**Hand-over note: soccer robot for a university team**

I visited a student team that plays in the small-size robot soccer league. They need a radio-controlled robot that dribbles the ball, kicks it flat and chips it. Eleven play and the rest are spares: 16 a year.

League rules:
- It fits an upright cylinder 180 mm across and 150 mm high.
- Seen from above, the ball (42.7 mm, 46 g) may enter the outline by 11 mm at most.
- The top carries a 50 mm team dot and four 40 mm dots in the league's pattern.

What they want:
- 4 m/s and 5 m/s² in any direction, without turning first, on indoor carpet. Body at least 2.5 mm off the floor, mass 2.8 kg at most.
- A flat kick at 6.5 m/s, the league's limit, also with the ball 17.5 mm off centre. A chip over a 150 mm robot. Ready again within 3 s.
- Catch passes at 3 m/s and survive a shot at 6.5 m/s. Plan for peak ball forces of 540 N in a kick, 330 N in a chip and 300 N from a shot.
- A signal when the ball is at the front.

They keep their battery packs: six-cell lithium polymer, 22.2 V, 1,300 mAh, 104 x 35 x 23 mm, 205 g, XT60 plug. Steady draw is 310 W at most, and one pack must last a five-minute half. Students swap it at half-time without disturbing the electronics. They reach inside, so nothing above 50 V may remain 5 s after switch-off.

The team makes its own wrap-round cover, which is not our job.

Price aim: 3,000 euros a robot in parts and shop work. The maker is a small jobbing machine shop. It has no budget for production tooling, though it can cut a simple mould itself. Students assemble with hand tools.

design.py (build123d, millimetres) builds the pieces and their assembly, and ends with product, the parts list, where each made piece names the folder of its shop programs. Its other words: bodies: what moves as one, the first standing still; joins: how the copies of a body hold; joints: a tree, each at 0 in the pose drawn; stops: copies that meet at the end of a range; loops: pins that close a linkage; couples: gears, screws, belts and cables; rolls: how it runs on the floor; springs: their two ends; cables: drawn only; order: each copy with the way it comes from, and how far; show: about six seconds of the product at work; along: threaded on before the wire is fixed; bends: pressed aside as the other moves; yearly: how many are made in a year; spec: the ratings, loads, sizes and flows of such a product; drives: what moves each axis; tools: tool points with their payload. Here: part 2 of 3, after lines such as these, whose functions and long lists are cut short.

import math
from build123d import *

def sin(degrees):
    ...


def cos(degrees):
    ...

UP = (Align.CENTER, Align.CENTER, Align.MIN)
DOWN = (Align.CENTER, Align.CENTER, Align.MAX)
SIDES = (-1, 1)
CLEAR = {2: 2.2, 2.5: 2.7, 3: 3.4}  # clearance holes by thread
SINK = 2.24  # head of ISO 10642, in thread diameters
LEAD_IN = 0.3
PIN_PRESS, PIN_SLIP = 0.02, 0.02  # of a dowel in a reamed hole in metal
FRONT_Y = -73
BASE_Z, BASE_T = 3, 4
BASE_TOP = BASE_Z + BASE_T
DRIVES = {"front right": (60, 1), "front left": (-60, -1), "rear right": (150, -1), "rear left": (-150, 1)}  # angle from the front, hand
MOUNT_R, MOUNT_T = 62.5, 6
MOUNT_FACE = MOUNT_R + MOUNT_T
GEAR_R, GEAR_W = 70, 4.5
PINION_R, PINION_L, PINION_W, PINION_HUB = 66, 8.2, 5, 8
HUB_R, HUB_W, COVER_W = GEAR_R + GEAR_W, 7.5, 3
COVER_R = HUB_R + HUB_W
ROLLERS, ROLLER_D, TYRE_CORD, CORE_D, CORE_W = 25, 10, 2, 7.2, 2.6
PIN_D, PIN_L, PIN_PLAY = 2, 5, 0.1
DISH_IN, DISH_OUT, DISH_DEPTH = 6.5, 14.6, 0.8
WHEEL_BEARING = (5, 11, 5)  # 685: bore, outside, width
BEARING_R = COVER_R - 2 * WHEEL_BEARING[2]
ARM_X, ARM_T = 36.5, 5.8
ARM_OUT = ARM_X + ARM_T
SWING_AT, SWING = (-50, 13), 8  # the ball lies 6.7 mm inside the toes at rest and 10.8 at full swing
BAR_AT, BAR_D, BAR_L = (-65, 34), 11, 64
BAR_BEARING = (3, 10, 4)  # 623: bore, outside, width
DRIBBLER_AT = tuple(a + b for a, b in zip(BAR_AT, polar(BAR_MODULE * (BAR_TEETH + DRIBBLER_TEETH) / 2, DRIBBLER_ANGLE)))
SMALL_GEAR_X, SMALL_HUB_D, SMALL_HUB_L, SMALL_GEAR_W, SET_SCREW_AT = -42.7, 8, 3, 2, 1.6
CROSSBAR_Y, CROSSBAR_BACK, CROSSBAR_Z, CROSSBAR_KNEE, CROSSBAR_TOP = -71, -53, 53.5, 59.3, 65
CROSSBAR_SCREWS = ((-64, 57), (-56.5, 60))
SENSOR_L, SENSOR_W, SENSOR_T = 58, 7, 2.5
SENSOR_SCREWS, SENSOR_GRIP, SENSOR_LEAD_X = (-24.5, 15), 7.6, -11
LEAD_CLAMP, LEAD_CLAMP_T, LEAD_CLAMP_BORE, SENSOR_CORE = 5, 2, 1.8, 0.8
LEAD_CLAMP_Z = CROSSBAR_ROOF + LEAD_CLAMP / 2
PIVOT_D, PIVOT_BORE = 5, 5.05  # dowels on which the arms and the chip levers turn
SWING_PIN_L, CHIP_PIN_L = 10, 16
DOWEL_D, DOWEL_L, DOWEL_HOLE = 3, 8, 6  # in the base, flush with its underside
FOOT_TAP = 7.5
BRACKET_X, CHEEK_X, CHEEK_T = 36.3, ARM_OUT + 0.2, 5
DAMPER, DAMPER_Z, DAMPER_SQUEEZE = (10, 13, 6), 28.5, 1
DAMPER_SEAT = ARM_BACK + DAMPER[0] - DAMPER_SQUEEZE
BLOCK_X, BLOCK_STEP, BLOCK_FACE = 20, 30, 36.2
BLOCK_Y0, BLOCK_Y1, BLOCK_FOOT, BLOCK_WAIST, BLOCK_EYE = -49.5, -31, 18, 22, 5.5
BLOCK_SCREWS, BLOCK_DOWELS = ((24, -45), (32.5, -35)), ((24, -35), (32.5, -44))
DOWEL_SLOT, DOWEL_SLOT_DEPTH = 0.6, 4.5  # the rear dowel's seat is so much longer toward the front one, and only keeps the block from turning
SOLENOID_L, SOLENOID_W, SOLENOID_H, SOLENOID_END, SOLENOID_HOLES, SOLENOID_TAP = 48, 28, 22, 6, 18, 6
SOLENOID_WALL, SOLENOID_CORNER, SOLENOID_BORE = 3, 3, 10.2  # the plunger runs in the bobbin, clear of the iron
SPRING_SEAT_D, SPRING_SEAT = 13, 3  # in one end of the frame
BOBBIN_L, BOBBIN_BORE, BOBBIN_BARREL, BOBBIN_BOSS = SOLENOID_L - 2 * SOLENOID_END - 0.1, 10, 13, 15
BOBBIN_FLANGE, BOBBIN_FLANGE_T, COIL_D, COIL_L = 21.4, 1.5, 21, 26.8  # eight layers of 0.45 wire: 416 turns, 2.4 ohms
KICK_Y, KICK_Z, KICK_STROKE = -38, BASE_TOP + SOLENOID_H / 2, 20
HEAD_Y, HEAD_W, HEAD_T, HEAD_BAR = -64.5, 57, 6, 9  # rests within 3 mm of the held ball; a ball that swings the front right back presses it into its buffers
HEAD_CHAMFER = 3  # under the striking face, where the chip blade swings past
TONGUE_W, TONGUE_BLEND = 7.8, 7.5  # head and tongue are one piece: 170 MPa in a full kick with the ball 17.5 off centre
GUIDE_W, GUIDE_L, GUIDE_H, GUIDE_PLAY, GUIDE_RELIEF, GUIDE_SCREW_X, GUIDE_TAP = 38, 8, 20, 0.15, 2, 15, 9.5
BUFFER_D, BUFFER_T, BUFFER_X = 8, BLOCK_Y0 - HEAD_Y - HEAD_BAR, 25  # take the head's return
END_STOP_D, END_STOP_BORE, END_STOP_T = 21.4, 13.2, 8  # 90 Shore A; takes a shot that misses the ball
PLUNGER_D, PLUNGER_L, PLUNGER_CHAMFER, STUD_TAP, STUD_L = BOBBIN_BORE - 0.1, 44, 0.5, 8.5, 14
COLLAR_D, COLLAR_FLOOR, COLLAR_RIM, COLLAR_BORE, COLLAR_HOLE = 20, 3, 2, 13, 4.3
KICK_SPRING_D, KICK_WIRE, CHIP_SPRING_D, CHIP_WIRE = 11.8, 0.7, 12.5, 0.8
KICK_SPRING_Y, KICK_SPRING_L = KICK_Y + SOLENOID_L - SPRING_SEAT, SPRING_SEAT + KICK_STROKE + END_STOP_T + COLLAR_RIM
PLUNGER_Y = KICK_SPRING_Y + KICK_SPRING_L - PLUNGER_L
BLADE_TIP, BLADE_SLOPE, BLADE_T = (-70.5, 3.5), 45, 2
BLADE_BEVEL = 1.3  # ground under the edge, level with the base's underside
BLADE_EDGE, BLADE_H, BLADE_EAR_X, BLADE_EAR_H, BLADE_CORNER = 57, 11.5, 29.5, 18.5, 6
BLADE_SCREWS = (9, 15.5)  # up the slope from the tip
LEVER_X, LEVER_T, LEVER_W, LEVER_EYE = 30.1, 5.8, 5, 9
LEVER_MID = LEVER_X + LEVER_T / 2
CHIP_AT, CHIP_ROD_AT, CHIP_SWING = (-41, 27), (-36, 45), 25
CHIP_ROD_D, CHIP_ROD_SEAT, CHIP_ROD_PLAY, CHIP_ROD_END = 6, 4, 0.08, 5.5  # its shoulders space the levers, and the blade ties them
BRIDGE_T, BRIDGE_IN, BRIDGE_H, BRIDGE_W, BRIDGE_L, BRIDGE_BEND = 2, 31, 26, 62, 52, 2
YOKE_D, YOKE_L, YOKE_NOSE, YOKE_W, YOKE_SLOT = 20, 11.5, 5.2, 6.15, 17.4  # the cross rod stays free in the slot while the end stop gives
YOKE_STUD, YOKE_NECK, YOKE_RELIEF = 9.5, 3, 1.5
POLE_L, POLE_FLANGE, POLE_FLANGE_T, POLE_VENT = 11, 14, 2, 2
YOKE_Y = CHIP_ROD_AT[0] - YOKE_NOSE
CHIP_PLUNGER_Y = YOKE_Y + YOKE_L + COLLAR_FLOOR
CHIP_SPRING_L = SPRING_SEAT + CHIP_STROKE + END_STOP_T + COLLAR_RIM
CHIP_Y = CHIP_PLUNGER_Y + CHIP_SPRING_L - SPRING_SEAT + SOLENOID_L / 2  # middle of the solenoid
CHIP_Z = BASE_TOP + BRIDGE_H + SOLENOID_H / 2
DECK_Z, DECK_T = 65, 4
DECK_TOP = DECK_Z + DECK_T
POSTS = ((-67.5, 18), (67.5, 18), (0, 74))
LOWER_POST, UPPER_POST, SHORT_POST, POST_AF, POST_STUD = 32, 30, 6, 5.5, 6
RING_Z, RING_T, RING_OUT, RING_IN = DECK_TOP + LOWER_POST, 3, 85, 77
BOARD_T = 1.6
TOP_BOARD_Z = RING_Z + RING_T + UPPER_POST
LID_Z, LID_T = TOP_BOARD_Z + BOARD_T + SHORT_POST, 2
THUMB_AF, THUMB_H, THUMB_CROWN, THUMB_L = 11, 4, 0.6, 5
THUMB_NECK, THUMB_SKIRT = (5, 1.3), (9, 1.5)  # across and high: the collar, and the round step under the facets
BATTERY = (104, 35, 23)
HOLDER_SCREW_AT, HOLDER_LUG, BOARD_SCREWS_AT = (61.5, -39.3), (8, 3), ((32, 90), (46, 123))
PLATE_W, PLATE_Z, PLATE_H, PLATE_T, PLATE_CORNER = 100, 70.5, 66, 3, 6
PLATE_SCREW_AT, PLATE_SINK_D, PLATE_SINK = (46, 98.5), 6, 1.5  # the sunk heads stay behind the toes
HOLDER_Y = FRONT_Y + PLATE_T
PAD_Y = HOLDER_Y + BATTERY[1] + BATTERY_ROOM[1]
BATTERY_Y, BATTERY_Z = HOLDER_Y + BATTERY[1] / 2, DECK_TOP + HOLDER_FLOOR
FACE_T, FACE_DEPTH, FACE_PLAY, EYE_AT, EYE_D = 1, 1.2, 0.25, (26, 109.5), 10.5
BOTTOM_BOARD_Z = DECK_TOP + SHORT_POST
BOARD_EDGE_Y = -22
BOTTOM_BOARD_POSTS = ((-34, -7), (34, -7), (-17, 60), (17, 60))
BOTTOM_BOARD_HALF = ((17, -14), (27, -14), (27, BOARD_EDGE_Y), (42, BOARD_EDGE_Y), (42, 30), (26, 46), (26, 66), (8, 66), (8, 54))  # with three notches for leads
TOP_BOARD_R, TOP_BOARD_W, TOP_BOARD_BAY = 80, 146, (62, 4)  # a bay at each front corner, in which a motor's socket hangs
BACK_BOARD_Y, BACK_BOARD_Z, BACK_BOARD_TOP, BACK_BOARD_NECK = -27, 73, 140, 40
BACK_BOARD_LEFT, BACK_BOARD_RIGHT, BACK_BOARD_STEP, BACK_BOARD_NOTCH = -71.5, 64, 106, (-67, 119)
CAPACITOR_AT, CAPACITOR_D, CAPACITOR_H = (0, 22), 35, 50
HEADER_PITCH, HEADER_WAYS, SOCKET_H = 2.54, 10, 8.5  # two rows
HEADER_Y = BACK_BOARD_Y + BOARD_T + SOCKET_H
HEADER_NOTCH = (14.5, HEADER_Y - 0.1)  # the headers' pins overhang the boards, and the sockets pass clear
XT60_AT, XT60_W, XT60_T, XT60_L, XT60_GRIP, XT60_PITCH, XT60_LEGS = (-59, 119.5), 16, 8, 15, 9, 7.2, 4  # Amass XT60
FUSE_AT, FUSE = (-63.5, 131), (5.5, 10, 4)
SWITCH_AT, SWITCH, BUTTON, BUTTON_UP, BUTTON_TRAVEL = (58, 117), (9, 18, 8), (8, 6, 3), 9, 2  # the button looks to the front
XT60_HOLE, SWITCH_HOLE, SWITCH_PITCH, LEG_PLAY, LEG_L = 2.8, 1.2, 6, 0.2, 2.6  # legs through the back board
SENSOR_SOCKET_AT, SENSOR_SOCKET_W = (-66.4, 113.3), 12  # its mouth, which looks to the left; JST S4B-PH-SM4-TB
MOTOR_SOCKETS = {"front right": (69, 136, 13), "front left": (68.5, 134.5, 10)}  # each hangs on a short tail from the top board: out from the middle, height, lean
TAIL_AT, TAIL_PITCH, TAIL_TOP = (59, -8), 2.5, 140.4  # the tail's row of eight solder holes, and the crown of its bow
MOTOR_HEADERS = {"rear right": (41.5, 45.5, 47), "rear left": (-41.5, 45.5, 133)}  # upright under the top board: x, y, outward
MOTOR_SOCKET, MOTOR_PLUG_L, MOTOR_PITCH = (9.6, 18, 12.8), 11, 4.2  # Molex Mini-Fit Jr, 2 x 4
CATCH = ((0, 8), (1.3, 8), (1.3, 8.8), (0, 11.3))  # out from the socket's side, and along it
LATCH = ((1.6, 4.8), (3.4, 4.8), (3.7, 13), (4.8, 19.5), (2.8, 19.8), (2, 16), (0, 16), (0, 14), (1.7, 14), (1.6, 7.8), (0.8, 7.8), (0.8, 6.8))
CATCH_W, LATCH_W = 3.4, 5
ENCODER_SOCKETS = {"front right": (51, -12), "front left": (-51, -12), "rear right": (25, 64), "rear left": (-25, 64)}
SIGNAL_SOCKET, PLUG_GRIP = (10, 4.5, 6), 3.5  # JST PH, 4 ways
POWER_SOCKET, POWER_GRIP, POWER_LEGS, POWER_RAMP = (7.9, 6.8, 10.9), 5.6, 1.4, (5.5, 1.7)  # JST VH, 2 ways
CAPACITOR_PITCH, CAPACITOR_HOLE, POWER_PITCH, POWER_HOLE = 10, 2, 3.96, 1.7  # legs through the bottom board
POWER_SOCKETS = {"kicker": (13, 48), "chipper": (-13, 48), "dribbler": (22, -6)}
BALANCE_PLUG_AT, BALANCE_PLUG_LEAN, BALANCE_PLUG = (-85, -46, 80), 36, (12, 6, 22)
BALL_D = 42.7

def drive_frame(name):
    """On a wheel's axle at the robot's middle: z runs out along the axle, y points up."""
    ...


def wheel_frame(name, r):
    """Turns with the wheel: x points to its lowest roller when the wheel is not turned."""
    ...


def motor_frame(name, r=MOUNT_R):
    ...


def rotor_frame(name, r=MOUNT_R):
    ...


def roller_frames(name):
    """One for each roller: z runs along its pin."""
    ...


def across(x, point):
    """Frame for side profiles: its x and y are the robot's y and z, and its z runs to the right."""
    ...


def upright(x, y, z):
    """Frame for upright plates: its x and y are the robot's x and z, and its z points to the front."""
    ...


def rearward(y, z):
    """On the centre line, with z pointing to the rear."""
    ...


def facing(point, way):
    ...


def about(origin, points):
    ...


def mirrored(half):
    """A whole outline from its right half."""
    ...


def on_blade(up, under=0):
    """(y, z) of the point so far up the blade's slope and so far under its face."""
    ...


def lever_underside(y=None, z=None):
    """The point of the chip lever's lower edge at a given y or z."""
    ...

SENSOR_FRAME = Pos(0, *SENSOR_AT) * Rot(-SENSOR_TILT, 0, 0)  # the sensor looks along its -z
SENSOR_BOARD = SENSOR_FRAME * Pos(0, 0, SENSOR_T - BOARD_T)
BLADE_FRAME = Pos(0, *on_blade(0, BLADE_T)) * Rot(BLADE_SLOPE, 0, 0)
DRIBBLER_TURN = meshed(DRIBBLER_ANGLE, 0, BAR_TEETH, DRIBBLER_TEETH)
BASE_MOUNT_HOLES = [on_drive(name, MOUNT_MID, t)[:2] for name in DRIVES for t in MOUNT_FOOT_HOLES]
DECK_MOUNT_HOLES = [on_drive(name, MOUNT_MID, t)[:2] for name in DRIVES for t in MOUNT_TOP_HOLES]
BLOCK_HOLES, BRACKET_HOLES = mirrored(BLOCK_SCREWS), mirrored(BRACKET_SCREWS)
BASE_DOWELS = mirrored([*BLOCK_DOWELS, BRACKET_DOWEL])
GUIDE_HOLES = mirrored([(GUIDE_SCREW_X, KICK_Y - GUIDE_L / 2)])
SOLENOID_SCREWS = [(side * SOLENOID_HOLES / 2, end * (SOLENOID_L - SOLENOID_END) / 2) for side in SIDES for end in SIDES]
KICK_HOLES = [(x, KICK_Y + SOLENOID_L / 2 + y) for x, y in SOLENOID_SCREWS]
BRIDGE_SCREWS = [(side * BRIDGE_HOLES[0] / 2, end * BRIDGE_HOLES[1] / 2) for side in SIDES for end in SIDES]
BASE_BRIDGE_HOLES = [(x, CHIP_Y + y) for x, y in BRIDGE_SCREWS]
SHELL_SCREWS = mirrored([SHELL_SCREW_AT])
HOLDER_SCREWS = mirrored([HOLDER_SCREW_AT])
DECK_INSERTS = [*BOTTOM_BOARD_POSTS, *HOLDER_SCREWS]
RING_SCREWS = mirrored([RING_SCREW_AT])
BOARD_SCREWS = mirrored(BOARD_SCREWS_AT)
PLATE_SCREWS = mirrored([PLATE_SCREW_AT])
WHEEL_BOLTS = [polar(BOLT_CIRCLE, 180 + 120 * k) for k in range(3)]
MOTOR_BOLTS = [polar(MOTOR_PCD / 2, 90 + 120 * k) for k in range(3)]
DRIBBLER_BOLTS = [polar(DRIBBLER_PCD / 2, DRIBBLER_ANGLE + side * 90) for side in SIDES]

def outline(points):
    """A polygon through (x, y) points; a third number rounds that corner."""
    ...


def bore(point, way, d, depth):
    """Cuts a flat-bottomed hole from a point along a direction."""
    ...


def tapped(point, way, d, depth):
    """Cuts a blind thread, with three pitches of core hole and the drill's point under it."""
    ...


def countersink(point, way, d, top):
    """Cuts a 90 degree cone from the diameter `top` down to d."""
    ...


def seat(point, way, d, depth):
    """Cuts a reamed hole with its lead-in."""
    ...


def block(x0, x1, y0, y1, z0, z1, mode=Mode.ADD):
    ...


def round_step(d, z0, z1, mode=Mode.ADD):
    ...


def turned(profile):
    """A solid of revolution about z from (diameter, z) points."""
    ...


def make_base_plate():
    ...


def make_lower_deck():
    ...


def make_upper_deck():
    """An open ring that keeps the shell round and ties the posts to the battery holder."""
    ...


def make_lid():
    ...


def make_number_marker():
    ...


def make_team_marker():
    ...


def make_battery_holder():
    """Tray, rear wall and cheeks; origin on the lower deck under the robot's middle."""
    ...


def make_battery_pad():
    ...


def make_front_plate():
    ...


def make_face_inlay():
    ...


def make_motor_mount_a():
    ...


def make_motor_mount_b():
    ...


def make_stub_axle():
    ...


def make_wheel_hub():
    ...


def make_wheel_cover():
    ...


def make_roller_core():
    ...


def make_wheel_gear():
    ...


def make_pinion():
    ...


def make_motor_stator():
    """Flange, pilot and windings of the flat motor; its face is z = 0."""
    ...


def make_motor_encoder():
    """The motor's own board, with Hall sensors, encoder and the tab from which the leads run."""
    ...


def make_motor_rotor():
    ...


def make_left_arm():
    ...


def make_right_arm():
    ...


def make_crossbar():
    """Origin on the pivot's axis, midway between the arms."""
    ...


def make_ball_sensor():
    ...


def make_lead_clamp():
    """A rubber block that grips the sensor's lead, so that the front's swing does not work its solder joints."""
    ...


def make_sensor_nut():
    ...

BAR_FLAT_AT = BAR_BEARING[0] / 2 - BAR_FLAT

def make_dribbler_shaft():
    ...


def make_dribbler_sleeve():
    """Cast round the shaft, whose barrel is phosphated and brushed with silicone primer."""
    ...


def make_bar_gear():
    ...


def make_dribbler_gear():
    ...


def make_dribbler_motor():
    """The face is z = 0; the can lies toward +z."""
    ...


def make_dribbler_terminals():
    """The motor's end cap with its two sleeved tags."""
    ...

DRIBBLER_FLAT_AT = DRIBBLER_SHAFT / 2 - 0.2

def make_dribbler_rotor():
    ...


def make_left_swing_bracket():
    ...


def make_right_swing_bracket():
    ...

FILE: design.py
def under_block(side, x, y):
    """A point of the base, on a pivot block's foot."""
    return Vector(y - CHIP_AT[0], BASE_TOP - CHIP_AT[1], side * (x - BLOCK_FACE))


def pivot_block(side):
    """Carries a chip lever's pivot and a buffer of the kick head; origin on the pivot's axis, on the foot's outer face."""
    top = CHIP_AT[1] + BLOCK_EYE
    tower = [(BLOCK_Y0, BASE_TOP), (BLOCK_Y1, BASE_TOP), (BLOCK_Y1, BLOCK_WAIST), (CHIP_AT[0] + BLOCK_EYE, top, 3), (CHIP_AT[0] - BLOCK_EYE, top, 3), (BLOCK_Y0, BLOCK_WAIST)]
    foot = [(BLOCK_Y0, BASE_TOP), (BLOCK_Y1, BASE_TOP), (BLOCK_Y1, BLOCK_FOOT), lever_underside(z=BLOCK_FOOT), lever_underside(y=BLOCK_Y0)]  # the chip lever rests on its slope
    inward, step = (0, 0, -side), side * (BLOCK_STEP - BLOCK_FACE)
    with BuildPart() as part:
        with BuildSketch(Plane.XY.offset(step)):
            add(outline(about(CHIP_AT, tower)))
        extrude(amount=BLOCK_STEP - BLOCK_X, dir=inward)
        extrude(outline(about(CHIP_AT, foot)), BLOCK_FACE - BLOCK_STEP, dir=inward)
        seat((0, 0, step), inward, PIVOT_D - PIN_PRESS, BLOCK_STEP - BLOCK_X)
        for at in BLOCK_SCREWS:
            tapped(under_block(side, *at), (0, 1, 0), 3, FOOT_TAP)
        rear, front = (under_block(side, *at) for at in BLOCK_DOWELS)
        seat(front, (0, 1, 0), DOWEL_D + PIN_SLIP, DOWEL_HOLE)
        for width, depth, taper in ((DOWEL_D + PIN_SLIP, DOWEL_SLOT_DEPTH, 0), (DOWEL_D + PIN_SLIP + 2 * LEAD_IN, 2 * LEAD_IN, 45)):  # the slot and its lead-in
            with BuildSketch(Plane(origin=rear, x_dir=front - rear, z_dir=(0, 1, 0))):
                SlotCenterToCenter(DOWEL_SLOT, width)
            extrude(amount=depth, taper=taper, mode=Mode.SUBTRACT)
    return part.part


def make_left_pivot_block():
    return pivot_block(-1)


def make_right_pivot_block():
    return pivot_block(1)


def make_damper():
    with BuildPart() as pad:
        with BuildSketch():
            RectangleRounded(*DAMPER[:2], 0.5)
        extrude(amount=DAMPER[2])
    return pad.part


# Kicker and chipper

def solenoid_window():
    with BuildSketch() as sketch:
        RectangleRounded(SOLENOID_W - 2 * SOLENOID_WALL, SOLENOID_L - 2 * SOLENOID_END, SOLENOID_CORNER)
    return sketch.sketch


def make_solenoid_frame():
    """The iron that closes the coil's field. It stands on z = 0, and the plunger's bore goes right through."""
    with BuildPart() as frame:
        Box(SOLENOID_W, SOLENOID_L, SOLENOID_H, align=UP)
        extrude(solenoid_window(), SOLENOID_H, dir=(0, 0, 1), mode=Mode.SUBTRACT)
        bore((0, -SOLENOID_L / 2, SOLENOID_H / 2), (0, 1, 0), SOLENOID_BORE, SOLENOID_L)
        bore((0, SOLENOID_L / 2, SOLENOID_H / 2), (0, -1, 0), SPRING_SEAT_D, SPRING_SEAT)
        for x, y in SOLENOID_SCREWS:
            tapped((x, y, 0), (0, 0, 1), 3, SOLENOID_TAP)
    return frame.part


BOBBIN_END = [(BOBBIN_BOSS, BOBBIN_L / 2), (BOBBIN_BOSS, COIL_L / 2 + BOBBIN_FLANGE_T), (BOBBIN_FLANGE, COIL_L / 2 + BOBBIN_FLANGE_T), (BOBBIN_FLANGE, COIL_L / 2), (BOBBIN_BARREL, COIL_L / 2)]


def make_solenoid_bobbin():
    """Carries the winding and guides the plunger; its bosses keep the flanges out of the frame's corners."""
    with BuildPart() as bobbin:
        half = [(BOBBIN_BORE, BOBBIN_L / 2), *BOBBIN_END]
        add(turned([*half, *((d, -z) for d, z in reversed(half))]))
    return bobbin.part


def make_solenoid_coil():
    with BuildPart() as coil:
        Cylinder(COIL_D / 2, COIL_L)
        Hole(BOBBIN_BARREL / 2)
    return coil.part


def make_solenoid_plunger():
    """The solenoid's iron plunger, tapped M4 at both ends."""
    with BuildPart() as plunger:
        Cylinder(PLUNGER_D / 2, PLUNGER_L, align=UP)
        chamfer(plunger.edges().filter_by(GeomType.CIRCLE), PLUNGER_CHAMFER)
        tapped((0, 0, 0), (0, 0, 1), 4, STUD_TAP)
        tapped((0, 0, PLUNGER_L), (0, 0, -1), 4, STUD_TAP)
    return plunger.part


def make_spring_collar():
    """The spring sits in its cup, and its rim meets the end stop."""
    with BuildPart() as collar:
        Cylinder(COLLAR_D / 2, COLLAR_FLOOR + COLLAR_RIM, align=UP)
        Hole(COLLAR_HOLE / 2)
        round_step(COLLAR_BORE, COLLAR_FLOOR, COLLAR_FLOOR + COLLAR_RIM, Mode.SUBTRACT)
    return collar.part


POLE_PROFILE = [(PLUNGER_D - 2 * LEAD_IN, POLE_L), (PLUNGER_D, POLE_L - LEAD_IN), (PLUNGER_D, 0), (POLE_FLANGE, 0), (POLE_FLANGE, -POLE_FLANGE_T)]


def make_pole_piece():
    """An iron plug in the rear of the chipper's solenoid, for the pull of its short stroke."""
    with BuildPart() as pole:
        add(turned([(POLE_VENT, POLE_L), *POLE_PROFILE, (POLE_VENT, -POLE_FLANGE_T)]))
    return pole.part


HEAD_L, HEAD_TAP = PLUNGER_Y - HEAD_Y, STUD_L / 2 + 1.5


def make_kick_head():
    """The striking bar with its flat tongue, the non-magnetic front of the plunger; origin in the middle of the striking face."""
    with BuildPart() as head:
        extrude(outline(mirrored([(HEAD_W / 2, 0, 0.5), (HEAD_W / 2, HEAD_BAR, 0.5), (TONGUE_W / 2, HEAD_BAR, TONGUE_BLEND), (TONGUE_W / 2, HEAD_L)])), HEAD_T / 2, both=True)
        with BuildSketch(Plane.YZ.offset(-HEAD_W / 2)):
            add(outline([(0, -HEAD_T / 2), (HEAD_CHAMFER, -HEAD_T / 2), (0, HEAD_CHAMFER - HEAD_T / 2)]))
        extrude(amount=HEAD_W, mode=Mode.SUBTRACT)
        tapped((0, HEAD_L, 0), (0, -1, 0), 4, HEAD_TAP)
    return head.part


GUIDE_WINDOW = (TONGUE_W + GUIDE_PLAY, HEAD_T + GUIDE_PLAY)
GUIDE_CORNERS = [(u * (GUIDE_WINDOW[0] - GUIDE_RELIEF / 2) / 2, v * (GUIDE_WINDOW[1] - GUIDE_RELIEF / 2) / 2) for u in SIDES for v in SIDES]


def make_kick_guide():
    """Its window keeps the tongue straight and level; origin in the window's middle, on the face against the solenoid."""
    foot = BASE_TOP - KICK_Z
    with BuildPart() as guide:
        with BuildSketch():
            add(outline(mirrored([(GUIDE_W / 2, foot), (GUIDE_W / 2, foot + GUIDE_H, 3)])))
            Rectangle(*GUIDE_WINDOW, mode=Mode.SUBTRACT)
            with Locations(*GUIDE_CORNERS):
                Circle(GUIDE_RELIEF / 2, mode=Mode.SUBTRACT)
        extrude(amount=GUIDE_L)
        for x, _ in GUIDE_HOLES:
            tapped((x, foot, GUIDE_L / 2), (0, 1, 0), 3, GUIDE_TAP)
    return guide.part


def tube(outside, inside, length):
    with BuildPart() as part:
        Cylinder(outside / 2, length, align=UP)
        Hole(inside / 2)
    return part.part


def make_buffer():
    with BuildPart() as buffer:
        Cylinder(BUFFER_D / 2, BUFFER_T, align=UP)
    return buffer.part


def make_end_stop():
    return tube(END_STOP_D, END_STOP_BORE, END_STOP_T)



def make_kick_spring():
    return tube(KICK_SPRING_D, KICK_SPRING_D - 2 * KICK_WIRE, KICK_SPRING_L)


def make_chip_spring():
    return tube(CHIP_SPRING_D, CHIP_SPRING_D - 2 * CHIP_WIRE, CHIP_SPRING_L)


YOKE_PROFILE = [(YOKE_D - 1, 0), (YOKE_D, 0.5), (YOKE_D, YOKE_L), *[(d, YOKE_L + z) for d, z in ((YOKE_NECK, 0), (YOKE_NECK, YOKE_RELIEF), (4, YOKE_RELIEF), (4, YOKE_STUD - 0.5), (3, YOKE_STUD))]]


def make_chip_yoke():
    """Screws through the spring collar into the chipper's plunger; the cross rod runs in its upright slot."""
    with BuildPart() as yoke:
        add(turned([(0, 0), *YOKE_PROFILE, (0, YOKE_L + YOKE_STUD)]))
        with BuildSketch(Plane.YZ):
            with Locations((0, YOKE_NOSE)):
                SlotOverall(YOKE_SLOT, YOKE_W)
        extrude(amount=YOKE_D, both=True, mode=Mode.SUBTRACT)
    return yoke.part


def make_solenoid_bridge():
    """A hat section that carries the chipper's solenoid over the kicker's."""
    inside, top, tight, wide = BRIDGE_IN / 2, BRIDGE_H, BRIDGE_BEND, BRIDGE_BEND + BRIDGE_T
    upper = [(BRIDGE_W / 2, BRIDGE_T), (inside + BRIDGE_T, BRIDGE_T, tight), (inside + BRIDGE_T, top, wide)]
    lower = [(-BRIDGE_W / 2, 0), (-inside, 0, wide), (-inside, top - BRIDGE_T, tight)]
    with BuildPart() as bridge:
        with BuildSketch(Plane.XZ):
            add(outline(mirrored(upper) + mirrored(lower)))
        extrude(amount=BRIDGE_L / 2, both=True)
        with Locations(*SOLENOID_SCREWS, *BRIDGE_SCREWS):
            Hole(CLEAR[3] / 2)
    return bridge.part


ROD_END_D = CHIP_ROD_SEAT - CHIP_ROD_PLAY
ROD_END = [(ROD_END_D - 2 * LEAD_IN, LEVER_X + CHIP_ROD_END), (ROD_END_D, LEVER_X + CHIP_ROD_END - LEAD_IN), (ROD_END_D, LEVER_X), (CHIP_ROD_D, LEVER_X)]


def make_cross_rod():
    with BuildPart() as rod:
        half = [(0, LEVER_X + CHIP_ROD_END), *ROD_END]
        add(turned([*half, *((d, -z) for d, z in reversed(half))]))
    return rod.part


def make_chip_lever():
    """Origin on its pivot."""
    (eye,) = about(CHIP_AT, [CHIP_ROD_AT])
    reach = (CHIP_AT[0] - BLADE_TIP[0]) * cos(BLADE_SLOPE) + (CHIP_AT[1] - BLADE_TIP[1]) * sin(BLADE_SLOPE)
    leg = [on_blade(BLADE_CORNER, BLADE_T), on_blade(reach, BLADE_T), on_blade(reach, BLADE_T + LEVER_W), lever_underside(z=BLADE_TIP[1]), (on_blade(BLADE_CORNER, BLADE_T)[0], BLADE_TIP[1])]
    with BuildPart() as lever:
        with BuildSketch():
            add(outline(about(CHIP_AT, leg)))
            SlotCenterPoint((eye[0] / 2, eye[1] / 2), eye, LEVER_EYE)
        extrude(amount=LEVER_T)
        for at, d in (((0, 0), PIVOT_BORE), (eye, CHIP_ROD_SEAT)):
            seat((*at, 0), (0, 0, 1), d, LEVER_T)
            countersink((*at, LEVER_T), (0, 0, -1), d, d + 2 * LEAD_IN)
        for point in about(CHIP_AT, [on_blade(up, BLADE_T) for up in BLADE_SCREWS]):
            bore((*point, LEVER_T / 2), (sin(BLADE_SLOPE), -cos(BLADE_SLOPE), 0), 2.5, LEVER_W)
    return lever.part


def make_chip_blade():
    """Origin in the middle of its tip, on the underside."""
    half = LEVER_X + LEVER_T
    with BuildPart() as blade:
        extrude(outline(mirrored([(BLADE_EDGE / 2, 0, 2), (half, BLADE_CORNER, 2), (half, BLADE_EAR_H, 1), (BLADE_EAR_X, BLADE_EAR_H, 1), (BLADE_EAR_X, BLADE_H, 1)])), BLADE_T, dir=(0, 0, 1))
        with Locations(*[(side * LEVER_MID, up) for side in SIDES for up in BLADE_SCREWS]):
            Hole(CLEAR[2.5] / 2)
        with BuildSketch(Plane.YZ):
            add(outline([(0, 0), (BLADE_BEVEL, 0), (0, BLADE_BEVEL)]))
        extrude(amount=half, both=True, mode=Mode.SUBTRACT)
    return blade.part


# Boards

BOARD_HOLE, FLOAT_HOLE = 3.2, 4.3  # the back board floats 0.6 each way, and is screwed tight once it is plugged in
BACK_BOARD_OUTLINE = [(-BACK_BOARD_NECK, BACK_BOARD_Z), (BACK_BOARD_NECK, BACK_BOARD_Z), (BACK_BOARD_NECK, BACK_BOARD_STEP, 1), (BACK_BOARD_RIGHT, BACK_BOARD_STEP), (BACK_BOARD_RIGHT, BACK_BOARD_TOP),
                      (BACK_BOARD_LEFT, BACK_BOARD_TOP), (BACK_BOARD_LEFT, BACK_BOARD_NOTCH[1]), (*BACK_BOARD_NOTCH, 1), (BACK_BOARD_NOTCH[0], BACK_BOARD_STEP), (-BACK_BOARD_NECK, BACK_BOARD_STEP, 1)]


def make_back_board():
    """Its origin lies at the middle of its lower edge."""
    with BuildPart() as board:
        extrude(outline(about((0, BACK_BOARD_Z), BACK_BOARD_OUTLINE)), BOARD_T, dir=(0, 0, 1))
        with Locations(*about((0, BACK_BOARD_Z), BOARD_SCREWS)):
            Hole(FLOAT_HOLE / 2)
        with Locations(*about((0, BACK_BOARD_Z), [(XT60_AT[0] + side * XT60_PITCH / 2, XT60_AT[1] + XT60_LEGS) for side in SIDES])):
            Hole(XT60_HOLE / 2)
        with Locations(*about((0, BACK_BOARD_Z), [(SWITCH_AT[0], SWITCH_AT[1] + side * SWITCH_PITCH / 2) for side in SIDES])):
            Hole(SWITCH_HOLE / 2)
    return board.part


def make_bottom_board():
    with BuildPart() as board:
        extrude(outline(mirrored([(BOTTOM_BOARD_HALF[0][0], HEADER_NOTCH[1], 0.5), *((*p, 2) for p in BOTTOM_BOARD_HALF)])), BOARD_T, dir=(0, 0, 1))
        with Locations(*BOTTOM_BOARD_POSTS):
            Hole(BOARD_HOLE / 2)
        with Locations(CAPACITOR_AT), GridLocations(0, CAPACITOR_PITCH, 1, 2):
            Hole(CAPACITOR_HOLE / 2)
        with Locations(*POWER_SOCKETS.values()), GridLocations(POWER_PITCH, 0, 2, 1):
            Hole(POWER_HOLE / 2)
    return board.part


def make_top_board():
    with BuildPart() as board:
        with BuildSketch():
            Circle(TOP_BOARD_R)
            Rectangle(TOP_BOARD_W, 3 * TOP_BOARD_R, mode=Mode.INTERSECT)
            with Locations(*[(side * (TOP_BOARD_BAY[0] + TOP_BOARD_R / 2), TOP_BOARD_BAY[1]) for side in SIDES]):
                RectangleRounded(TOP_BOARD_R, TOP_BOARD_R, 2, align=(Align.CENTER, Align.MAX), mode=Mode.SUBTRACT)
            with Locations((0, BOARD_EDGE_Y)):
                Rectangle(2 * TOP_BOARD_R, TOP_BOARD_R, align=(Align.CENTER, Align.MAX), mode=Mode.SUBTRACT)
            with Locations((0, HEADER_NOTCH[1])):
                RectangleRounded(2 * HEADER_NOTCH[0], SOCKET_H, 1, align=(Align.CENTER, Align.MAX), mode=Mode.SUBTRACT)
            with Locations(*POSTS):
                Circle(BOARD_HOLE / 2, mode=Mode.SUBTRACT)
        extrude(amount=BOARD_T)
    return board.part


# Bought electric parts; those on a board stand on z = 0

def make_battery():
    length, width, height = BATTERY
    with BuildPart() as pack:
        Box(length, width, height, align=UP)
        fillet(pack.edges(), 2.5)
        with BuildSketch(Plane.YZ.offset(-length / 2)):  # sleeving over the leads
            with Locations((-4, height - 8)):
                RectangleRounded(18, 13, 3)
        extrude(amount=-5, taper=12)
    return pack.part


def make_capacitor():
    with BuildPart() as can:
        Cylinder(CAPACITOR_D / 2, CAPACITOR_H, align=UP)
        fillet(can.edges().group_by(Axis.Z)[-1], 1.5)
        with GridLocations(0, CAPACITOR_PITCH, 1, 2):
            Cylinder((CAPACITOR_HOLE - LEG_PLAY) / 2, LEG_L, align=DOWN)
    return can.part


def header_pins(more=0, mode=Mode.ADD):
    with GridLocations(HEADER_PITCH, HEADER_PITCH, HEADER_WAYS, 2):
        Box(0.64 + more, 0.64 + more, 6 + more, align=DOWN, mode=mode)


def make_board_header():
    """Right-angle pin header; its pins leave the face z = 0 toward -z."""
    with BuildPart() as header:
        Box(HEADER_WAYS * HEADER_PITCH, 2 * HEADER_PITCH, HEADER_PITCH, align=UP)
        header_pins()
    return header.part


def make_board_socket():
    """Its mouth is z = 0, as for the header."""
    with BuildPart() as socket:
        Box(HEADER_WAYS * HEADER_PITCH, 2 * HEADER_PITCH, SOCKET_H, align=DOWN)
        header_pins(0.1, Mode.SUBTRACT)
    return socket.part


def xt60_section(less=0):
    half, top = XT60_W / 2 - less, XT60_T - less
    return outline([(-half, less), (half - 2, less), (half, less + 2), (half, top - 2), (half - 2, top), (-half, top)])


def make_battery_socket():
    """XT60 for a board; its mouth looks to -y."""
    with BuildPart() as socket:
        with BuildSketch(Plane.XZ):
            add(xt60_section())
        extrude(amount=XT60_L)
        with BuildSketch(Plane.XZ.offset(XT60_L)):
            add(xt60_section(0.9))
        extrude(amount=-8, mode=Mode.SUBTRACT)
        with Locations((0, -XT60_L / 3, XT60_T)), GridLocations(0, 1.5, 1, 3):  # grip
            Box(XT60_W - 5, 0.6, 0.3, align=DOWN, mode=Mode.SUBTRACT)
        for side in SIDES:
            with Locations(Pos(side * XT60_PITCH / 2, 0, 0) * rearward(0, XT60_T / 2)):
                Cylinder(1.4, 5.5, align=UP)
            with Locations((side * XT60_PITCH / 2, XT60_LEGS, -LEG_L)):
                Cylinder((XT60_HOLE - LEG_PLAY) / 2, XT60_T / 2 + LEG_L, align=UP)
    return socket.part


def make_battery_plug():
    with BuildPart() as plug:
        with BuildSketch(Plane.XZ.offset(XT60_L)):
            add(xt60_section())
        extrude(amount=XT60_GRIP)
        with BuildSketch(Plane.XZ.offset(XT60_L)):
            add(xt60_section(0.95))
        extrude(amount=-7.5)
    return plug.part


def make_balance_plug():
    width, thick, length = BALANCE_PLUG
    with BuildPart() as plug:
        Box(width, thick, length - 5, align=DOWN)
        Box(width - 3, thick - 1.5, length, align=DOWN)
        block(-width / 2 - 1.2, -width / 2, -1.5, 1.5, 5 - length, -3)
    return plug.part


def make_fuse():
    with BuildPart() as fuse:
        Box(*FUSE, align=UP)
        chamfer(fuse.edges().group_by(Axis.Z)[-1], 0.5)
    return fuse.part


def make_switch_body():
    """Origin between its legs."""
    top = BUTTON_UP + BUTTON[1] / 2
    with BuildPart() as body:
        block(-SWITCH[0] / 2, SWITCH[0] / 2, top - SWITCH[1], top, 0, SWITCH[2])
        block(-1.55, 1.55, BUTTON_UP - 1.55, BUTTON_UP + 1.55, 1, SWITCH[2], Mode.SUBTRACT)
        with GridLocations(0, SWITCH_PITCH, 1, 2):
            Cylinder((SWITCH_HOLE - LEG_PLAY) / 2, LEG_L, align=DOWN)
    return body.part


def make_switch_button():
    with BuildPart() as button:
        with Locations((0, BUTTON_UP, SWITCH[2] + BUTTON_TRAVEL)):
            Box(*BUTTON, align=UP)
            Box(3, 3, 6.5, align=DOWN)
    return button.part


def plug_section(size, less=0):
    """A socket's section, keyed by one cut corner."""
    x, y = size[0] / 2 - less, size[1] / 2 - less
    return outline([(-x, -y), (x, -y), (x, y), (1 - x, y), (-x, y - 1)])


def socket_for(size):
    with BuildPart() as socket:
        Box(*size, align=UP)
        with BuildSketch(Plane.XY.offset(1.5)):
            add(plug_section(size, 0.7))
        extrude(amount=size[2], mode=Mode.SUBTRACT)
    return socket.part


def plug_for(size, grip=PLUG_GRIP):
    with BuildPart() as plug:
        with BuildSketch(Plane.XY.offset(2)):
            add(plug_section(size, 0.75))
        extrude(amount=size[2] - 2)
        with Locations((0, 0, size[2])):
            Box(size[0], size[1], grip, align=UP)
    return plug.part


def make_signal_socket():
    return socket_for(SIGNAL_SOCKET)


def make_sensor_socket():
    """Lies on its side, with a soldered anchor at each end."""
    with BuildPart() as socket:
        add(socket_for(SIGNAL_SOCKET))
        for side in SIDES:
            block(side * SIGNAL_SOCKET[0] / 2, side * SENSOR_SOCKET_W / 2, -SIGNAL_SOCKET[1] / 2, 0, 2.5, SIGNAL_SOCKET[2])
    return socket.part


def make_signal_plug():
    return plug_for(SIGNAL_SOCKET)


def make_power_socket():
    with BuildPart() as socket:
        add(socket_for(POWER_SOCKET))
        block(-POWER_RAMP[0] / 2, POWER_RAMP[0] / 2, POWER_SOCKET[1] / 2, POWER_SOCKET[1] / 2 + POWER_RAMP[1], 0, POWER_SOCKET[2])
        with Locations((0, POWER_LEGS)), GridLocations(POWER_PITCH, 0, 2, 1):
            Cylinder((POWER_HOLE - LEG_PLAY) / 2, LEG_L, align=DOWN)
    return socket.part


def make_power_plug():
    return plug_for(POWER_SOCKET, POWER_GRIP)


def make_motor_socket():
    """The plug's latch hooks behind the catch on its +x side."""
    with BuildPart() as socket:
        add(socket_for(MOTOR_SOCKET))
        with BuildSketch(Plane.XZ):
            add(outline(about((-MOTOR_SOCKET[0] / 2, 0), CATCH)))
        extrude(amount=CATCH_W / 2, both=True)
    return socket.part


def make_motor_plug():
    """Its latch rocks on a web: a thumb on the tail lifts the hook."""
    with BuildPart() as plug:
        add(plug_for(MOTOR_SOCKET, MOTOR_PLUG_L))
        with BuildSketch(Plane.XZ):
            add(outline(about((-MOTOR_SOCKET[0] / 2, 0), LATCH)))
        extrude(amount=LATCH_W / 2, both=True)
    return plug.part


# Standard parts

def keyed(profile, flats, top, depth):
    """A turned screw with a hexagon socket."""
    with BuildPart() as screw:
        add(turned(profile))
        with BuildSketch(Plane.XY.offset(top)):
            RegularPolygon(flats / 2, 6, major_radius=False)
        extrude(amount=-depth, mode=Mode.SUBTRACT)
    return screw.part


def shank(d, length):
    return [(d, 0.12 * d - length), (0.76 * d, -length), (0, -length)]


def make_sunk_screw(d, length):  # ISO 10642
    return keyed([(0, 0), (SINK * d, 0), (d, -(SINK - 1) * d / 2), *shank(d, length)], 0.65 * d, 0, 0.4 * d)

def make_button_screw(d, length):  # ISO 7380
    return keyed([(0, 0.55 * d), (0.85 * d, 0.55 * d), (1.4 * d, 0.4 * d), (1.75 * d, 0.22 * d), (1.9 * d, 0.08 * d), (1.9 * d, 0), (d, 0), *shank(d, length)], 0.65 * d, 0.55 * d, 0.35 * d)


def make_cap_screw(d, length):  # ISO 4762
    return keyed([(0, d), (1.75 * d, d), (1.9 * d, 0.9 * d), (1.9 * d, 0), (d, 0), *shank(d, length)], 0.75 * d, d, 0.55 * d)


def make_set_screw(d, length):  # ISO 4026
    return keyed([(0, 0), (d, 0), *shank(d, length)], 0.45 * d, 0, 0.4 * length)


def make_pan_screw(d, length, head, height):  # ISO 7045
    with BuildPart() as screw:
        add(turned([(0, height), (0.6 * head, height), (0.88 * head, 0.75 * height), (head, 0.42 * height), (head, 0), (d, 0), *shank(d, length)]))
        with Locations(Pos(0, 0, height), Pos(0, 0, height) * Rot(0, 0, 90)):
            Box(0.5 * head, 0.12 * head, 0.5 * height, align=DOWN, mode=Mode.SUBTRACT)
    return screw.part


def make_thumb_screw():
    """A six-sided grip with a low crown, over a round step and a collar."""
    (neck, foot), (skirt, rise), corners = THUMB_NECK, THUMB_SKIRT, THUMB_AF / cos(30)
    grip, top = foot + rise, foot + THUMB_H
    with BuildPart() as screw:
        with BuildSketch(Plane.XY.offset(grip)) as facets:
            RegularPolygon(corners / 2, 6, rotation=30)
            fillet(facets.vertices(), 0.5)
        extrude(amount=top - grip)
        add(turned([(0, grip), (corners, grip), (corners, top - THUMB_CROWN), (neck, top), (0, top)]), mode=Mode.INTERSECT)
        add(turned([(0, grip), (skirt + 1, grip), (skirt, foot), (neck, foot), (neck, 0), (3, 0), *shank(3, THUMB_L)]))
    return screw.part


def post_depth(length):
    return min(8, length - 1.5)


def make_post(length, stud):
    """Hexagon standoff M3, with a stud or a second thread at its foot."""
    with BuildPart() as post:
        with BuildSketch():
            RegularPolygon(POST_AF / 2, 6, major_radius=False)
        extrude(amount=length)
        bore((0, 0, length), (0, 0, -1), 3, post_depth(length))
        if stud:
            add(turned([(0, 0), (3, 0), *shank(3, stud)]))
        else:
            bore((0, 0, 0), (0, 0, 1), 3, post_depth(length))
    return post.part


def make_dowel(d, length):  # ISO 2338
    with BuildPart() as pin:
        Cylinder(d / 2, length, align=UP)
        chamfer(pin.edges().filter_by(GeomType.CIRCLE), d / 10)
    return pin.part


def make_bearing(size):
    """Inner and outer ring."""
    inside, outside, width = size
    split = inside + 0.32 * (outside - inside)
    return tube(split, inside, width), tube(outside, split + 0.4, width)


def make_insert(d, length):
    with BuildPart() as insert:
        Cylinder((d + 1) / 2, length, align=DOWN)
        Hole(d / 2)
    return insert.part


def make_roller_tyre():
    with BuildPart() as ring:
        Torus((ROLLER_D - TYRE_CORD) / 2, TYRE_CORD / 2)
    return ring.part


def make_golf_ball():
    with BuildPart() as ball:
        Sphere(BALL_D / 2)
    return ball.part


# Where the plugs and sockets stand

FLIP = Rot(180, 0, 0)
WASHER_T = 0.5
HEADERS = [rearward(HEADER_Y, z) for z in (BOTTOM_BOARD_Z + BOARD_T + HEADER_PITCH, TOP_BOARD_Z - HEADER_PITCH)]
MOTOR_SOCKET_FRAMES = [*[Pos(0, TAIL_AT[1]) * Rot(0, 0, turn) * Pos(out, 0, z) * FLIP * Rot(0, lean, 0) for turn, (out, z, lean) in zip((0, 180), MOTOR_SOCKETS.values())],
                       *[Pos(x, y, TOP_BOARD_Z) * Rot(0, 0, turn) * FLIP for x, y, turn in MOTOR_HEADERS.values()]]
SIGNAL_FRAMES = [*[Pos(x, y, TOP_BOARD_Z) * FLIP for x, y in ENCODER_SOCKETS.values()],
                 Pos(SENSOR_SOCKET_AT[0] + SIGNAL_SOCKET[2], BACK_BOARD_Y + BOARD_T + SIGNAL_SOCKET[1] / 2, SENSOR_SOCKET_AT[1]) * Rot(0, -90, 0)]
POWER_FRAMES = [Pos(x, y - POWER_LEGS, BOTTOM_BOARD_Z + BOARD_T) for x, y in POWER_SOCKETS.values()]
XT60_FRAME = upright(XT60_AT[0], BACK_BOARD_Y, XT60_AT[1])
SWITCH_FRAME = upright(SWITCH_AT[0], BACK_BOARD_Y, SWITCH_AT[1])
BALANCE_FRAME = Pos(*BALANCE_PLUG_AT) * Rot(0, BALANCE_PLUG_LEAN, 0)
KICK_SOLENOID = Pos(0, KICK_Y + SOLENOID_L / 2, BASE_TOP)
CHIP_SOLENOID = Pos(0, CHIP_Y, BASE_TOP + BRIDGE_H) * Rot(0, 0, 180)
BAR_GEAR_FRAME = across(SMALL_GEAR_X, BAR_AT)
DRIBBLER_GEAR_FRAME = across(SMALL_GEAR_X, DRIBBLER_AT) * Rot(0, 0, DRIBBLER_TURN)
ALL_ROLLERS = [place for name in DRIVES for place in roller_frames(name)]

if __name__ == "__main__":
    mount_a, mount_b, axle = make_motor_mount_a(), make_motor_mount_b(), make_stub_axle()
    hub, cover, gear, pinion = make_wheel_hub(), make_wheel_cover(), make_wheel_gear(), make_pinion()
    core, tyre, pin = make_roller_core(), make_roller_tyre(), make_dowel(PIN_D, PIN_L)
    stator, encoder, rotor = make_motor_stator(), make_motor_encoder(), make_motor_rotor()
    wheel_inner, wheel_outer = make_bearing(WHEEL_BEARING)
    bar_inner, bar_outer = make_bearing(BAR_BEARING)
    solenoid, bobbin, coil, plunger = make_solenoid_frame(), make_solenoid_bobbin(), make_solenoid_coil(), make_solenoid_plunger()
    lever, damper, sensor_nut = make_chip_lever(), make_damper(), make_sensor_nut()
    dot, team_dot, thumb = make_number_marker(), make_team_marker(), make_thumb_screw()
    collar, buffer, end_stop = make_spring_collar(), make_buffer(), make_end_stop()
    swing_pin, chip_pin = make_dowel(PIVOT_D, SWING_PIN_L), make_dowel(PIVOT_D, CHIP_PIN_L)
    sunk_3x12, sunk_3x10, sunk_3x8, sunk_25x14 = make_sunk_screw(3, 12), make_sunk_screw(3, 10), make_sunk_screw(3, 8), make_sunk_screw(2.5, 14)
    sunk_2x10, sunk_2x8, cap_2x10, set_screw = make_sunk_screw(2, 10), make_sunk_screw(2, 8), make_cap_screw(2, 10), make_set_screw(2, 3)
    button_3x5, button_3x6, button_3x8, button_3x10 = (make_button_screw(3, length) for length in (5, 6, 8, 10))
    button_25x6 = make_button_screw(2.5, 6)
    plate_screw, shell_screw = make_pan_screw(3, 8, 5.6, 2.4), make_pan_screw(4, 4, 8, 3.1)
    washer, insert_3, insert_2, dowel = tube(7, 3.2, WASHER_T), make_insert(3, 4), make_insert(2, 4), make_dowel(DOWEL_D, DOWEL_L)
    lower_post, upper_post, lid_post, board_post = make_post(LOWER_POST, 0), make_post(UPPER_POST, POST_STUD), make_post(SHORT_POST, POST_STUD), make_post(SHORT_POST, DECK_T)
    header, socket, motor_socket, motor_plug = make_board_header(), make_board_socket(), make_motor_socket(), make_motor_plug()
    signal_socket, signal_plug, power_socket, power_plug = make_signal_socket(), make_signal_plug(), make_power_socket(), make_power_plug()
    assembly = Compound(children=[
        Pos(0, 0, BASE_Z) * make_base_plate(),  # Base plate-1
        *[Pos(x, y, BASE_TOP) * shell_screw for x, y in SHELL_SCREWS],  # Shell screw
        *[drive_frame(n) * Pos(0, 0, MOUNT_R) * mount_a for n in DRIVES if DRIVES[n][1] > 0],  # Motor mount A
        *[drive_frame(n) * Pos(0, 0, MOUNT_R) * mount_b for n in DRIVES if DRIVES[n][1] < 0],  # Motor mount B
        *[Pos(x, y, BASE_Z) * FLIP * sunk_3x10 for x, y in BASE_MOUNT_HOLES],  # Mount screw
        *[motor_frame(n) * stator for n in DRIVES],  # Motor stator
        *[motor_frame(n) * encoder for n in DRIVES],  # Motor encoder board
        *[rotor_frame(n) * rotor for n in DRIVES],  # Motor rotor
        *[motor_frame(n, MOUNT_FACE) * Pos(x, y) * sunk_3x10 for n in DRIVES for x, y in MOTOR_BOLTS],  # Motor screw
        *[rotor_frame(n, PINION_R) * pinion for n in DRIVES],  # Pinion
        *[drive_frame(n) * Pos(0, 0, MOUNT_FACE) * axle for n in DRIVES],  # Stub axle
        *[drive_frame(n) * place * washer for n in DRIVES for place in (Pos(0, 0, MOUNT_R) * FLIP, Pos(0, 0, COVER_R))],  # Axle washer
        *[drive_frame(n) * place * Pos(0, 0, WASHER_T) * button_3x6 for n in DRIVES for place in (Pos(0, 0, MOUNT_R) * FLIP, Pos(0, 0, COVER_R))],  # Axle screw
        *[drive_frame(n) * Pos(0, 0, BEARING_R + k * WHEEL_BEARING[2]) * wheel_inner for n in DRIVES for k in (0, 1)],  # Wheel bearing inner ring
        *[drive_frame(n) * Pos(0, 0, BEARING_R + k * WHEEL_BEARING[2]) * wheel_outer for n in DRIVES for k in (0, 1)],  # Wheel bearing outer ring
        *[wheel_frame(n, GEAR_R) * gear for n in DRIVES],  # Wheel gear
        *[wheel_frame(n, HUB_R) * hub for n in DRIVES],  # Wheel hub
        *[wheel_frame(n, COVER_R) * cover for n in DRIVES],  # Wheel cover
        *[wheel_frame(n, COVER_R + COVER_W - DISH_DEPTH) * Pos(x, y) * sunk_25x14 for n in DRIVES for x, y in WHEEL_BOLTS],  # Wheel screw
        *[place * core for place in ALL_ROLLERS],  # Roller core
        *[place * tyre for place in ALL_ROLLERS],  # Roller tyre
        *[place * Pos(0, 0, -PIN_L / 2) * pin for place in ALL_ROLLERS],  # Roller pin
        *[Pos(x, y, BASE_Z) * dowel for x, y in BASE_DOWELS],  # Base dowel
        across(-BLOCK_FACE, CHIP_AT) * make_left_pivot_block(),  # Left pivot block-1
        across(BLOCK_FACE, CHIP_AT) * make_right_pivot_block(),  # Right pivot block-1
        *[Pos(x, y, BASE_Z) * FLIP * sunk_3x10 for x, y in BLOCK_HOLES],  # Block screw
        *[facing((side * BLOCK_X, *CHIP_AT), (side, 0, 0)) * chip_pin for side in SIDES],  # Chip pin
        *[Pos(x, y, BASE_Z) * FLIP * sunk_3x8 for x, y in KICK_HOLES],  # Base screw
        across(-BRACKET_X, SWING_AT) * make_left_swing_bracket(),  # Left swing bracket-1
        across(BRACKET_X, SWING_AT) * make_right_swing_bracket(),  # Right swing bracket-1
        *[Pos(x, y, BASE_Z) * FLIP * sunk_3x10 for x, y in BRACKET_HOLES],  # Bracket screw
        *[facing((side * (CHEEK_X + CHEEK_T), *SWING_AT), (-side, 0, 0)) * swing_pin for side in SIDES],  # Swing pin
        *[across(side * (ARM_X + ARM_T / 2) - DAMPER[2] / 2, (DAMPER_SEAT - DAMPER[0] / 2, DAMPER_Z)) * damper for side in SIDES],  # Damper
        across(-ARM_X, SWING_AT) * make_left_arm(),  # Left arm-1
        across(ARM_X, SWING_AT) * make_right_arm(),  # Right arm-1
        across(0, SWING_AT) * make_crossbar(),  # Crossbar-1
        *[facing((side * ARM_X, *at), (side, 0, 0)) * insert_2 for side in SIDES for at in CROSSBAR_SCREWS],  # Crossbar insert
        *[facing((side * ARM_OUT, *at), (side, 0, 0)) * sunk_2x10 for side in SIDES for at in CROSSBAR_SCREWS],  # Crossbar screw
        SENSOR_BOARD * make_ball_sensor(),  # Ball sensor-1
        *[SENSOR_BOARD * Pos(x, 0) * sensor_nut for x in SENSOR_SCREWS],  # Sensor nut
        Pos(SENSOR_LEAD_X, 0) * rearward(CROSSBAR_BACK - LEAD_CLAMP_T, LEAD_CLAMP_Z) * make_lead_clamp(),  # Lead clamp-1
        *[SENSOR_FRAME * Pos(x, 0, SENSOR_T + SENSOR_GRIP) * cap_2x10 for x in SENSOR_SCREWS],  # Sensor screw
        *[facing((side * ARM_X, *BAR_AT), (side, 0, 0)) * bar_inner for side in SIDES],  # Bar bearing inner ring
        *[facing((side * ARM_X, *BAR_AT), (side, 0, 0)) * bar_outer for side in SIDES],  # Bar bearing outer ring
        across(0, BAR_AT) * make_dribbler_shaft(),  # Dribbler shaft-1
        across(0, BAR_AT) * make_dribbler_sleeve(),  # Dribbler sleeve-1
        BAR_GEAR_FRAME * make_bar_gear(),  # Bar gear-1
        DRIBBLER_GEAR_FRAME * make_dribbler_gear(),  # Dribbler motor gear-1
        *[place * facing((flat + 3, 0, -SET_SCREW_AT), (1, 0, 0)) * set_screw for place, flat in ((BAR_GEAR_FRAME, BAR_FLAT_AT), (DRIBBLER_GEAR_FRAME, DRIBBLER_FLAT_AT))],  # Set screw
        across(-ARM_X, DRIBBLER_AT) * make_dribbler_motor(),  # Dribbler motor-1
        across(-ARM_X, DRIBBLER_AT) * make_dribbler_terminals(),  # Dribbler motor terminals-1
        across(-ARM_X, DRIBBLER_AT) * Rot(0, 0, DRIBBLER_TURN) * make_dribbler_rotor(),  # Dribbler motor rotor-1
        *[across(-ARM_OUT, DRIBBLER_AT) * Pos(u, v) * FLIP * sunk_2x8 for u, v in DRIBBLER_BOLTS],  # Dribbler motor screw
        *[place * solenoid for place in (KICK_SOLENOID, CHIP_SOLENOID)],  # Solenoid frame
        *[place * rearward(0, SOLENOID_H / 2) * bobbin for place in (KICK_SOLENOID, CHIP_SOLENOID)],  # Solenoid bobbin
        *[place * rearward(0, SOLENOID_H / 2) * coil for place in (KICK_SOLENOID, CHIP_SOLENOID)],  # Solenoid coil
        *[rearward(y, z) * plunger for y, z in ((PLUNGER_Y, KICK_Z), (CHIP_PLUNGER_Y, CHIP_Z))],  # Solenoid plunger
        *[place * collar for place in (rearward(PLUNGER_Y + PLUNGER_L + COLLAR_FLOOR, KICK_Z) * FLIP, rearward(YOKE_Y + YOKE_L, CHIP_Z))],  # Spring collar
        *[place * end_stop for place in (rearward(KICK_Y + SOLENOID_L, KICK_Z), rearward(CHIP_Y - SOLENOID_L / 2, CHIP_Z) * FLIP)],  # End stop
        rearward(CHIP_Y + SOLENOID_L / 2, CHIP_Z) * FLIP * make_pole_piece(),  # Pole piece-1
        rearward(PLUNGER_Y + PLUNGER_L + COLLAR_FLOOR, KICK_Z) * make_button_screw(4, 10),  # Collar screw-1
        rearward(PLUNGER_Y + STUD_L / 2, KICK_Z) * make_set_screw(4, STUD_L),  # Kick stud-1
        Pos(0, HEAD_Y, KICK_Z) * make_kick_head(),  # Kick head-1
        upright(0, KICK_Y, KICK_Z) * make_kick_guide(),  # Kick guide-1
        *[Pos(x, y, BASE_Z) * FLIP * sunk_3x12 for x, y in GUIDE_HOLES],  # Guide screw
        *[upright(side * BUFFER_X, BLOCK_Y0, KICK_Z) * buffer for side in SIDES],  # Buffer
        rearward(KICK_SPRING_Y, KICK_Z) * make_kick_spring(),  # Kick spring-1
        Pos(0, CHIP_Y, BASE_TOP) * make_solenoid_bridge(),  # Solenoid bridge-1
        *[Pos(x, y, BASE_TOP + BRIDGE_T) * button_3x6 for x, y in BASE_BRIDGE_HOLES],  # Bridge screw
        *[Pos(x, CHIP_Y + y, BASE_TOP + BRIDGE_H - BRIDGE_T) * FLIP * button_3x6 for x, y in SOLENOID_SCREWS],  # Solenoid screw
        rearward(YOKE_Y, CHIP_Z) * make_chip_yoke(),  # Chip yoke-1
        rearward(CHIP_PLUNGER_Y, CHIP_Z) * make_chip_spring(),  # Chip spring-1
        *[across(side * LEVER_MID - LEVER_T / 2, CHIP_AT) * lever for side in SIDES],  # Chip lever
        across(0, CHIP_ROD_AT) * make_cross_rod(),  # Cross rod-1
        BLADE_FRAME * make_chip_blade(),  # Chip blade-1
        *[BLADE_FRAME * Pos(side * LEVER_MID, up, BLADE_T) * button_25x6 for side in SIDES for up in BLADE_SCREWS],  # Blade screw
        Pos(0, 0, DECK_Z) * make_lower_deck(),  # Lower deck-1
        *[Pos(x, y, DECK_TOP) * insert_3 for x, y in DECK_INSERTS],  # Deck insert
        *[Pos(x, y, DECK_TOP) * sunk_3x10 for x, y in DECK_MOUNT_HOLES],  # Deck screw
        *[Pos(x, y, DECK_TOP) * lower_post for x, y in POSTS],  # Lower post
        *[Pos(x, y, DECK_Z) * FLIP * button_3x10 for x, y in POSTS],  # Post screw
        Pos(0, 0, RING_Z) * make_upper_deck(),  # Upper deck-1
        *[Pos(x, y, RING_Z + RING_T) * upper_post for x, y in POSTS],  # Upper post
        *[Pos(x, y, DECK_TOP) * board_post for x, y in BOTTOM_BOARD_POSTS],  # Board post
        Pos(0, 0, BOTTOM_BOARD_Z) * make_bottom_board(),  # Bottom board-1
        *[Pos(x, y, BOTTOM_BOARD_Z + BOARD_T) * button_3x5 for x, y in BOTTOM_BOARD_POSTS],  # Bottom board screw
        Pos(*CAPACITOR_AT, BOTTOM_BOARD_Z + BOARD_T) * make_capacitor(),  # Capacitor-1
        *[place * power_socket for place in POWER_FRAMES],  # Power socket
        *[place * power_plug for place in POWER_FRAMES],  # Power plug
        Pos(0, 0, TOP_BOARD_Z) * make_top_board(),  # Top board-1
        *[place * motor_socket for place in MOTOR_SOCKET_FRAMES[:2]],  # Motor socket
        *[place * motor_socket for place in MOTOR_SOCKET_FRAMES[2:]],  # Motor header
        MOTOR_SOCKET_FRAMES[0] * motor_plug,  # Black motor plug-1
        *[place * motor_plug for place in MOTOR_SOCKET_FRAMES[1:]],  # Motor plug
        *[place * signal_socket for place in SIGNAL_FRAMES[:4]],  # Signal socket
        SIGNAL_FRAMES[4] * make_sensor_socket(),  # Sensor socket-1
        *[place * signal_plug for place in SIGNAL_FRAMES],  # Signal plug
        *[place * header for place in HEADERS],  # Board header
        *[place * socket for place in HEADERS],  # Board socket
        upright(0, BACK_BOARD_Y + BOARD_T, BACK_BOARD_Z) * make_back_board(),  # Back board-1
        *[Pos(x, 0, 0) * rearward(BACK_BOARD_Y + BOARD_T, z) * washer for x, z in BOARD_SCREWS],  # Back board washer
        *[Pos(x, 0, 0) * rearward(BACK_BOARD_Y + BOARD_T + WASHER_T, z) * button_3x6 for x, z in BOARD_SCREWS],  # Back board screw
        XT60_FRAME * make_battery_socket(),  # Battery socket-1
        XT60_FRAME * make_battery_plug(),  # Battery plug-1
        upright(FUSE_AT[0], BACK_BOARD_Y, FUSE_AT[1]) * make_fuse(),  # Fuse-1
        SWITCH_FRAME * make_switch_body(),  # Main switch-1
        SWITCH_FRAME * make_switch_button(),  # Main switch button-1
        Pos(0, 0, DECK_TOP) * make_battery_holder(),  # Battery holder-1
        *[Pos(x, y, DECK_TOP + HOLDER_LUG[1]) * button_3x8 for x, y in HOLDER_SCREWS],  # Holder screw
        *[upright(x, HOLDER_Y, z) * insert_3 for x, z in PLATE_SCREWS],  # Holder insert
        *[Pos(x, y, RING_Z) * insert_3 for x, y in RING_SCREWS],  # Holder insert
        *[Pos(x, 0, 0) * rearward(BACK_BOARD_Y, z) * insert_3 for x, z in BOARD_SCREWS],  # Holder insert
        *[Pos(x, y, RING_Z + RING_T) * washer for x, y in RING_SCREWS],  # Upper deck washer
        *[Pos(x, y, RING_Z + RING_T + WASHER_T) * button_3x8 for x, y in RING_SCREWS],  # Upper deck screw
        upright(0, PAD_Y, BATTERY_Z + BATTERY[2] / 2) * make_battery_pad(),  # Battery pad-1
        Pos(0, BATTERY_Y, BATTERY_Z) * make_battery(),  # Battery-1
        BALANCE_FRAME * make_balance_plug(),  # Balance plug-1
        upright(0, HOLDER_Y, PLATE_Z) * make_front_plate(),  # Front plate-1
        upright(0, FRONT_Y + FACE_DEPTH, PLATE_Z) * make_face_inlay(),  # Face inlay-1
        *[upright(x, FRONT_Y + PLATE_SINK, z) * plate_screw for x, z in PLATE_SCREWS],  # Front plate screw
        *[Pos(x, y, LID_Z - SHORT_POST) * lid_post for x, y in POSTS],  # Lid post
        Pos(0, 0, LID_Z) * make_lid(),  # Lid-1
        *[Pos(x, y, LID_Z + LID_T) * thumb for x, y in POSTS[:2]],  # Thumb screw
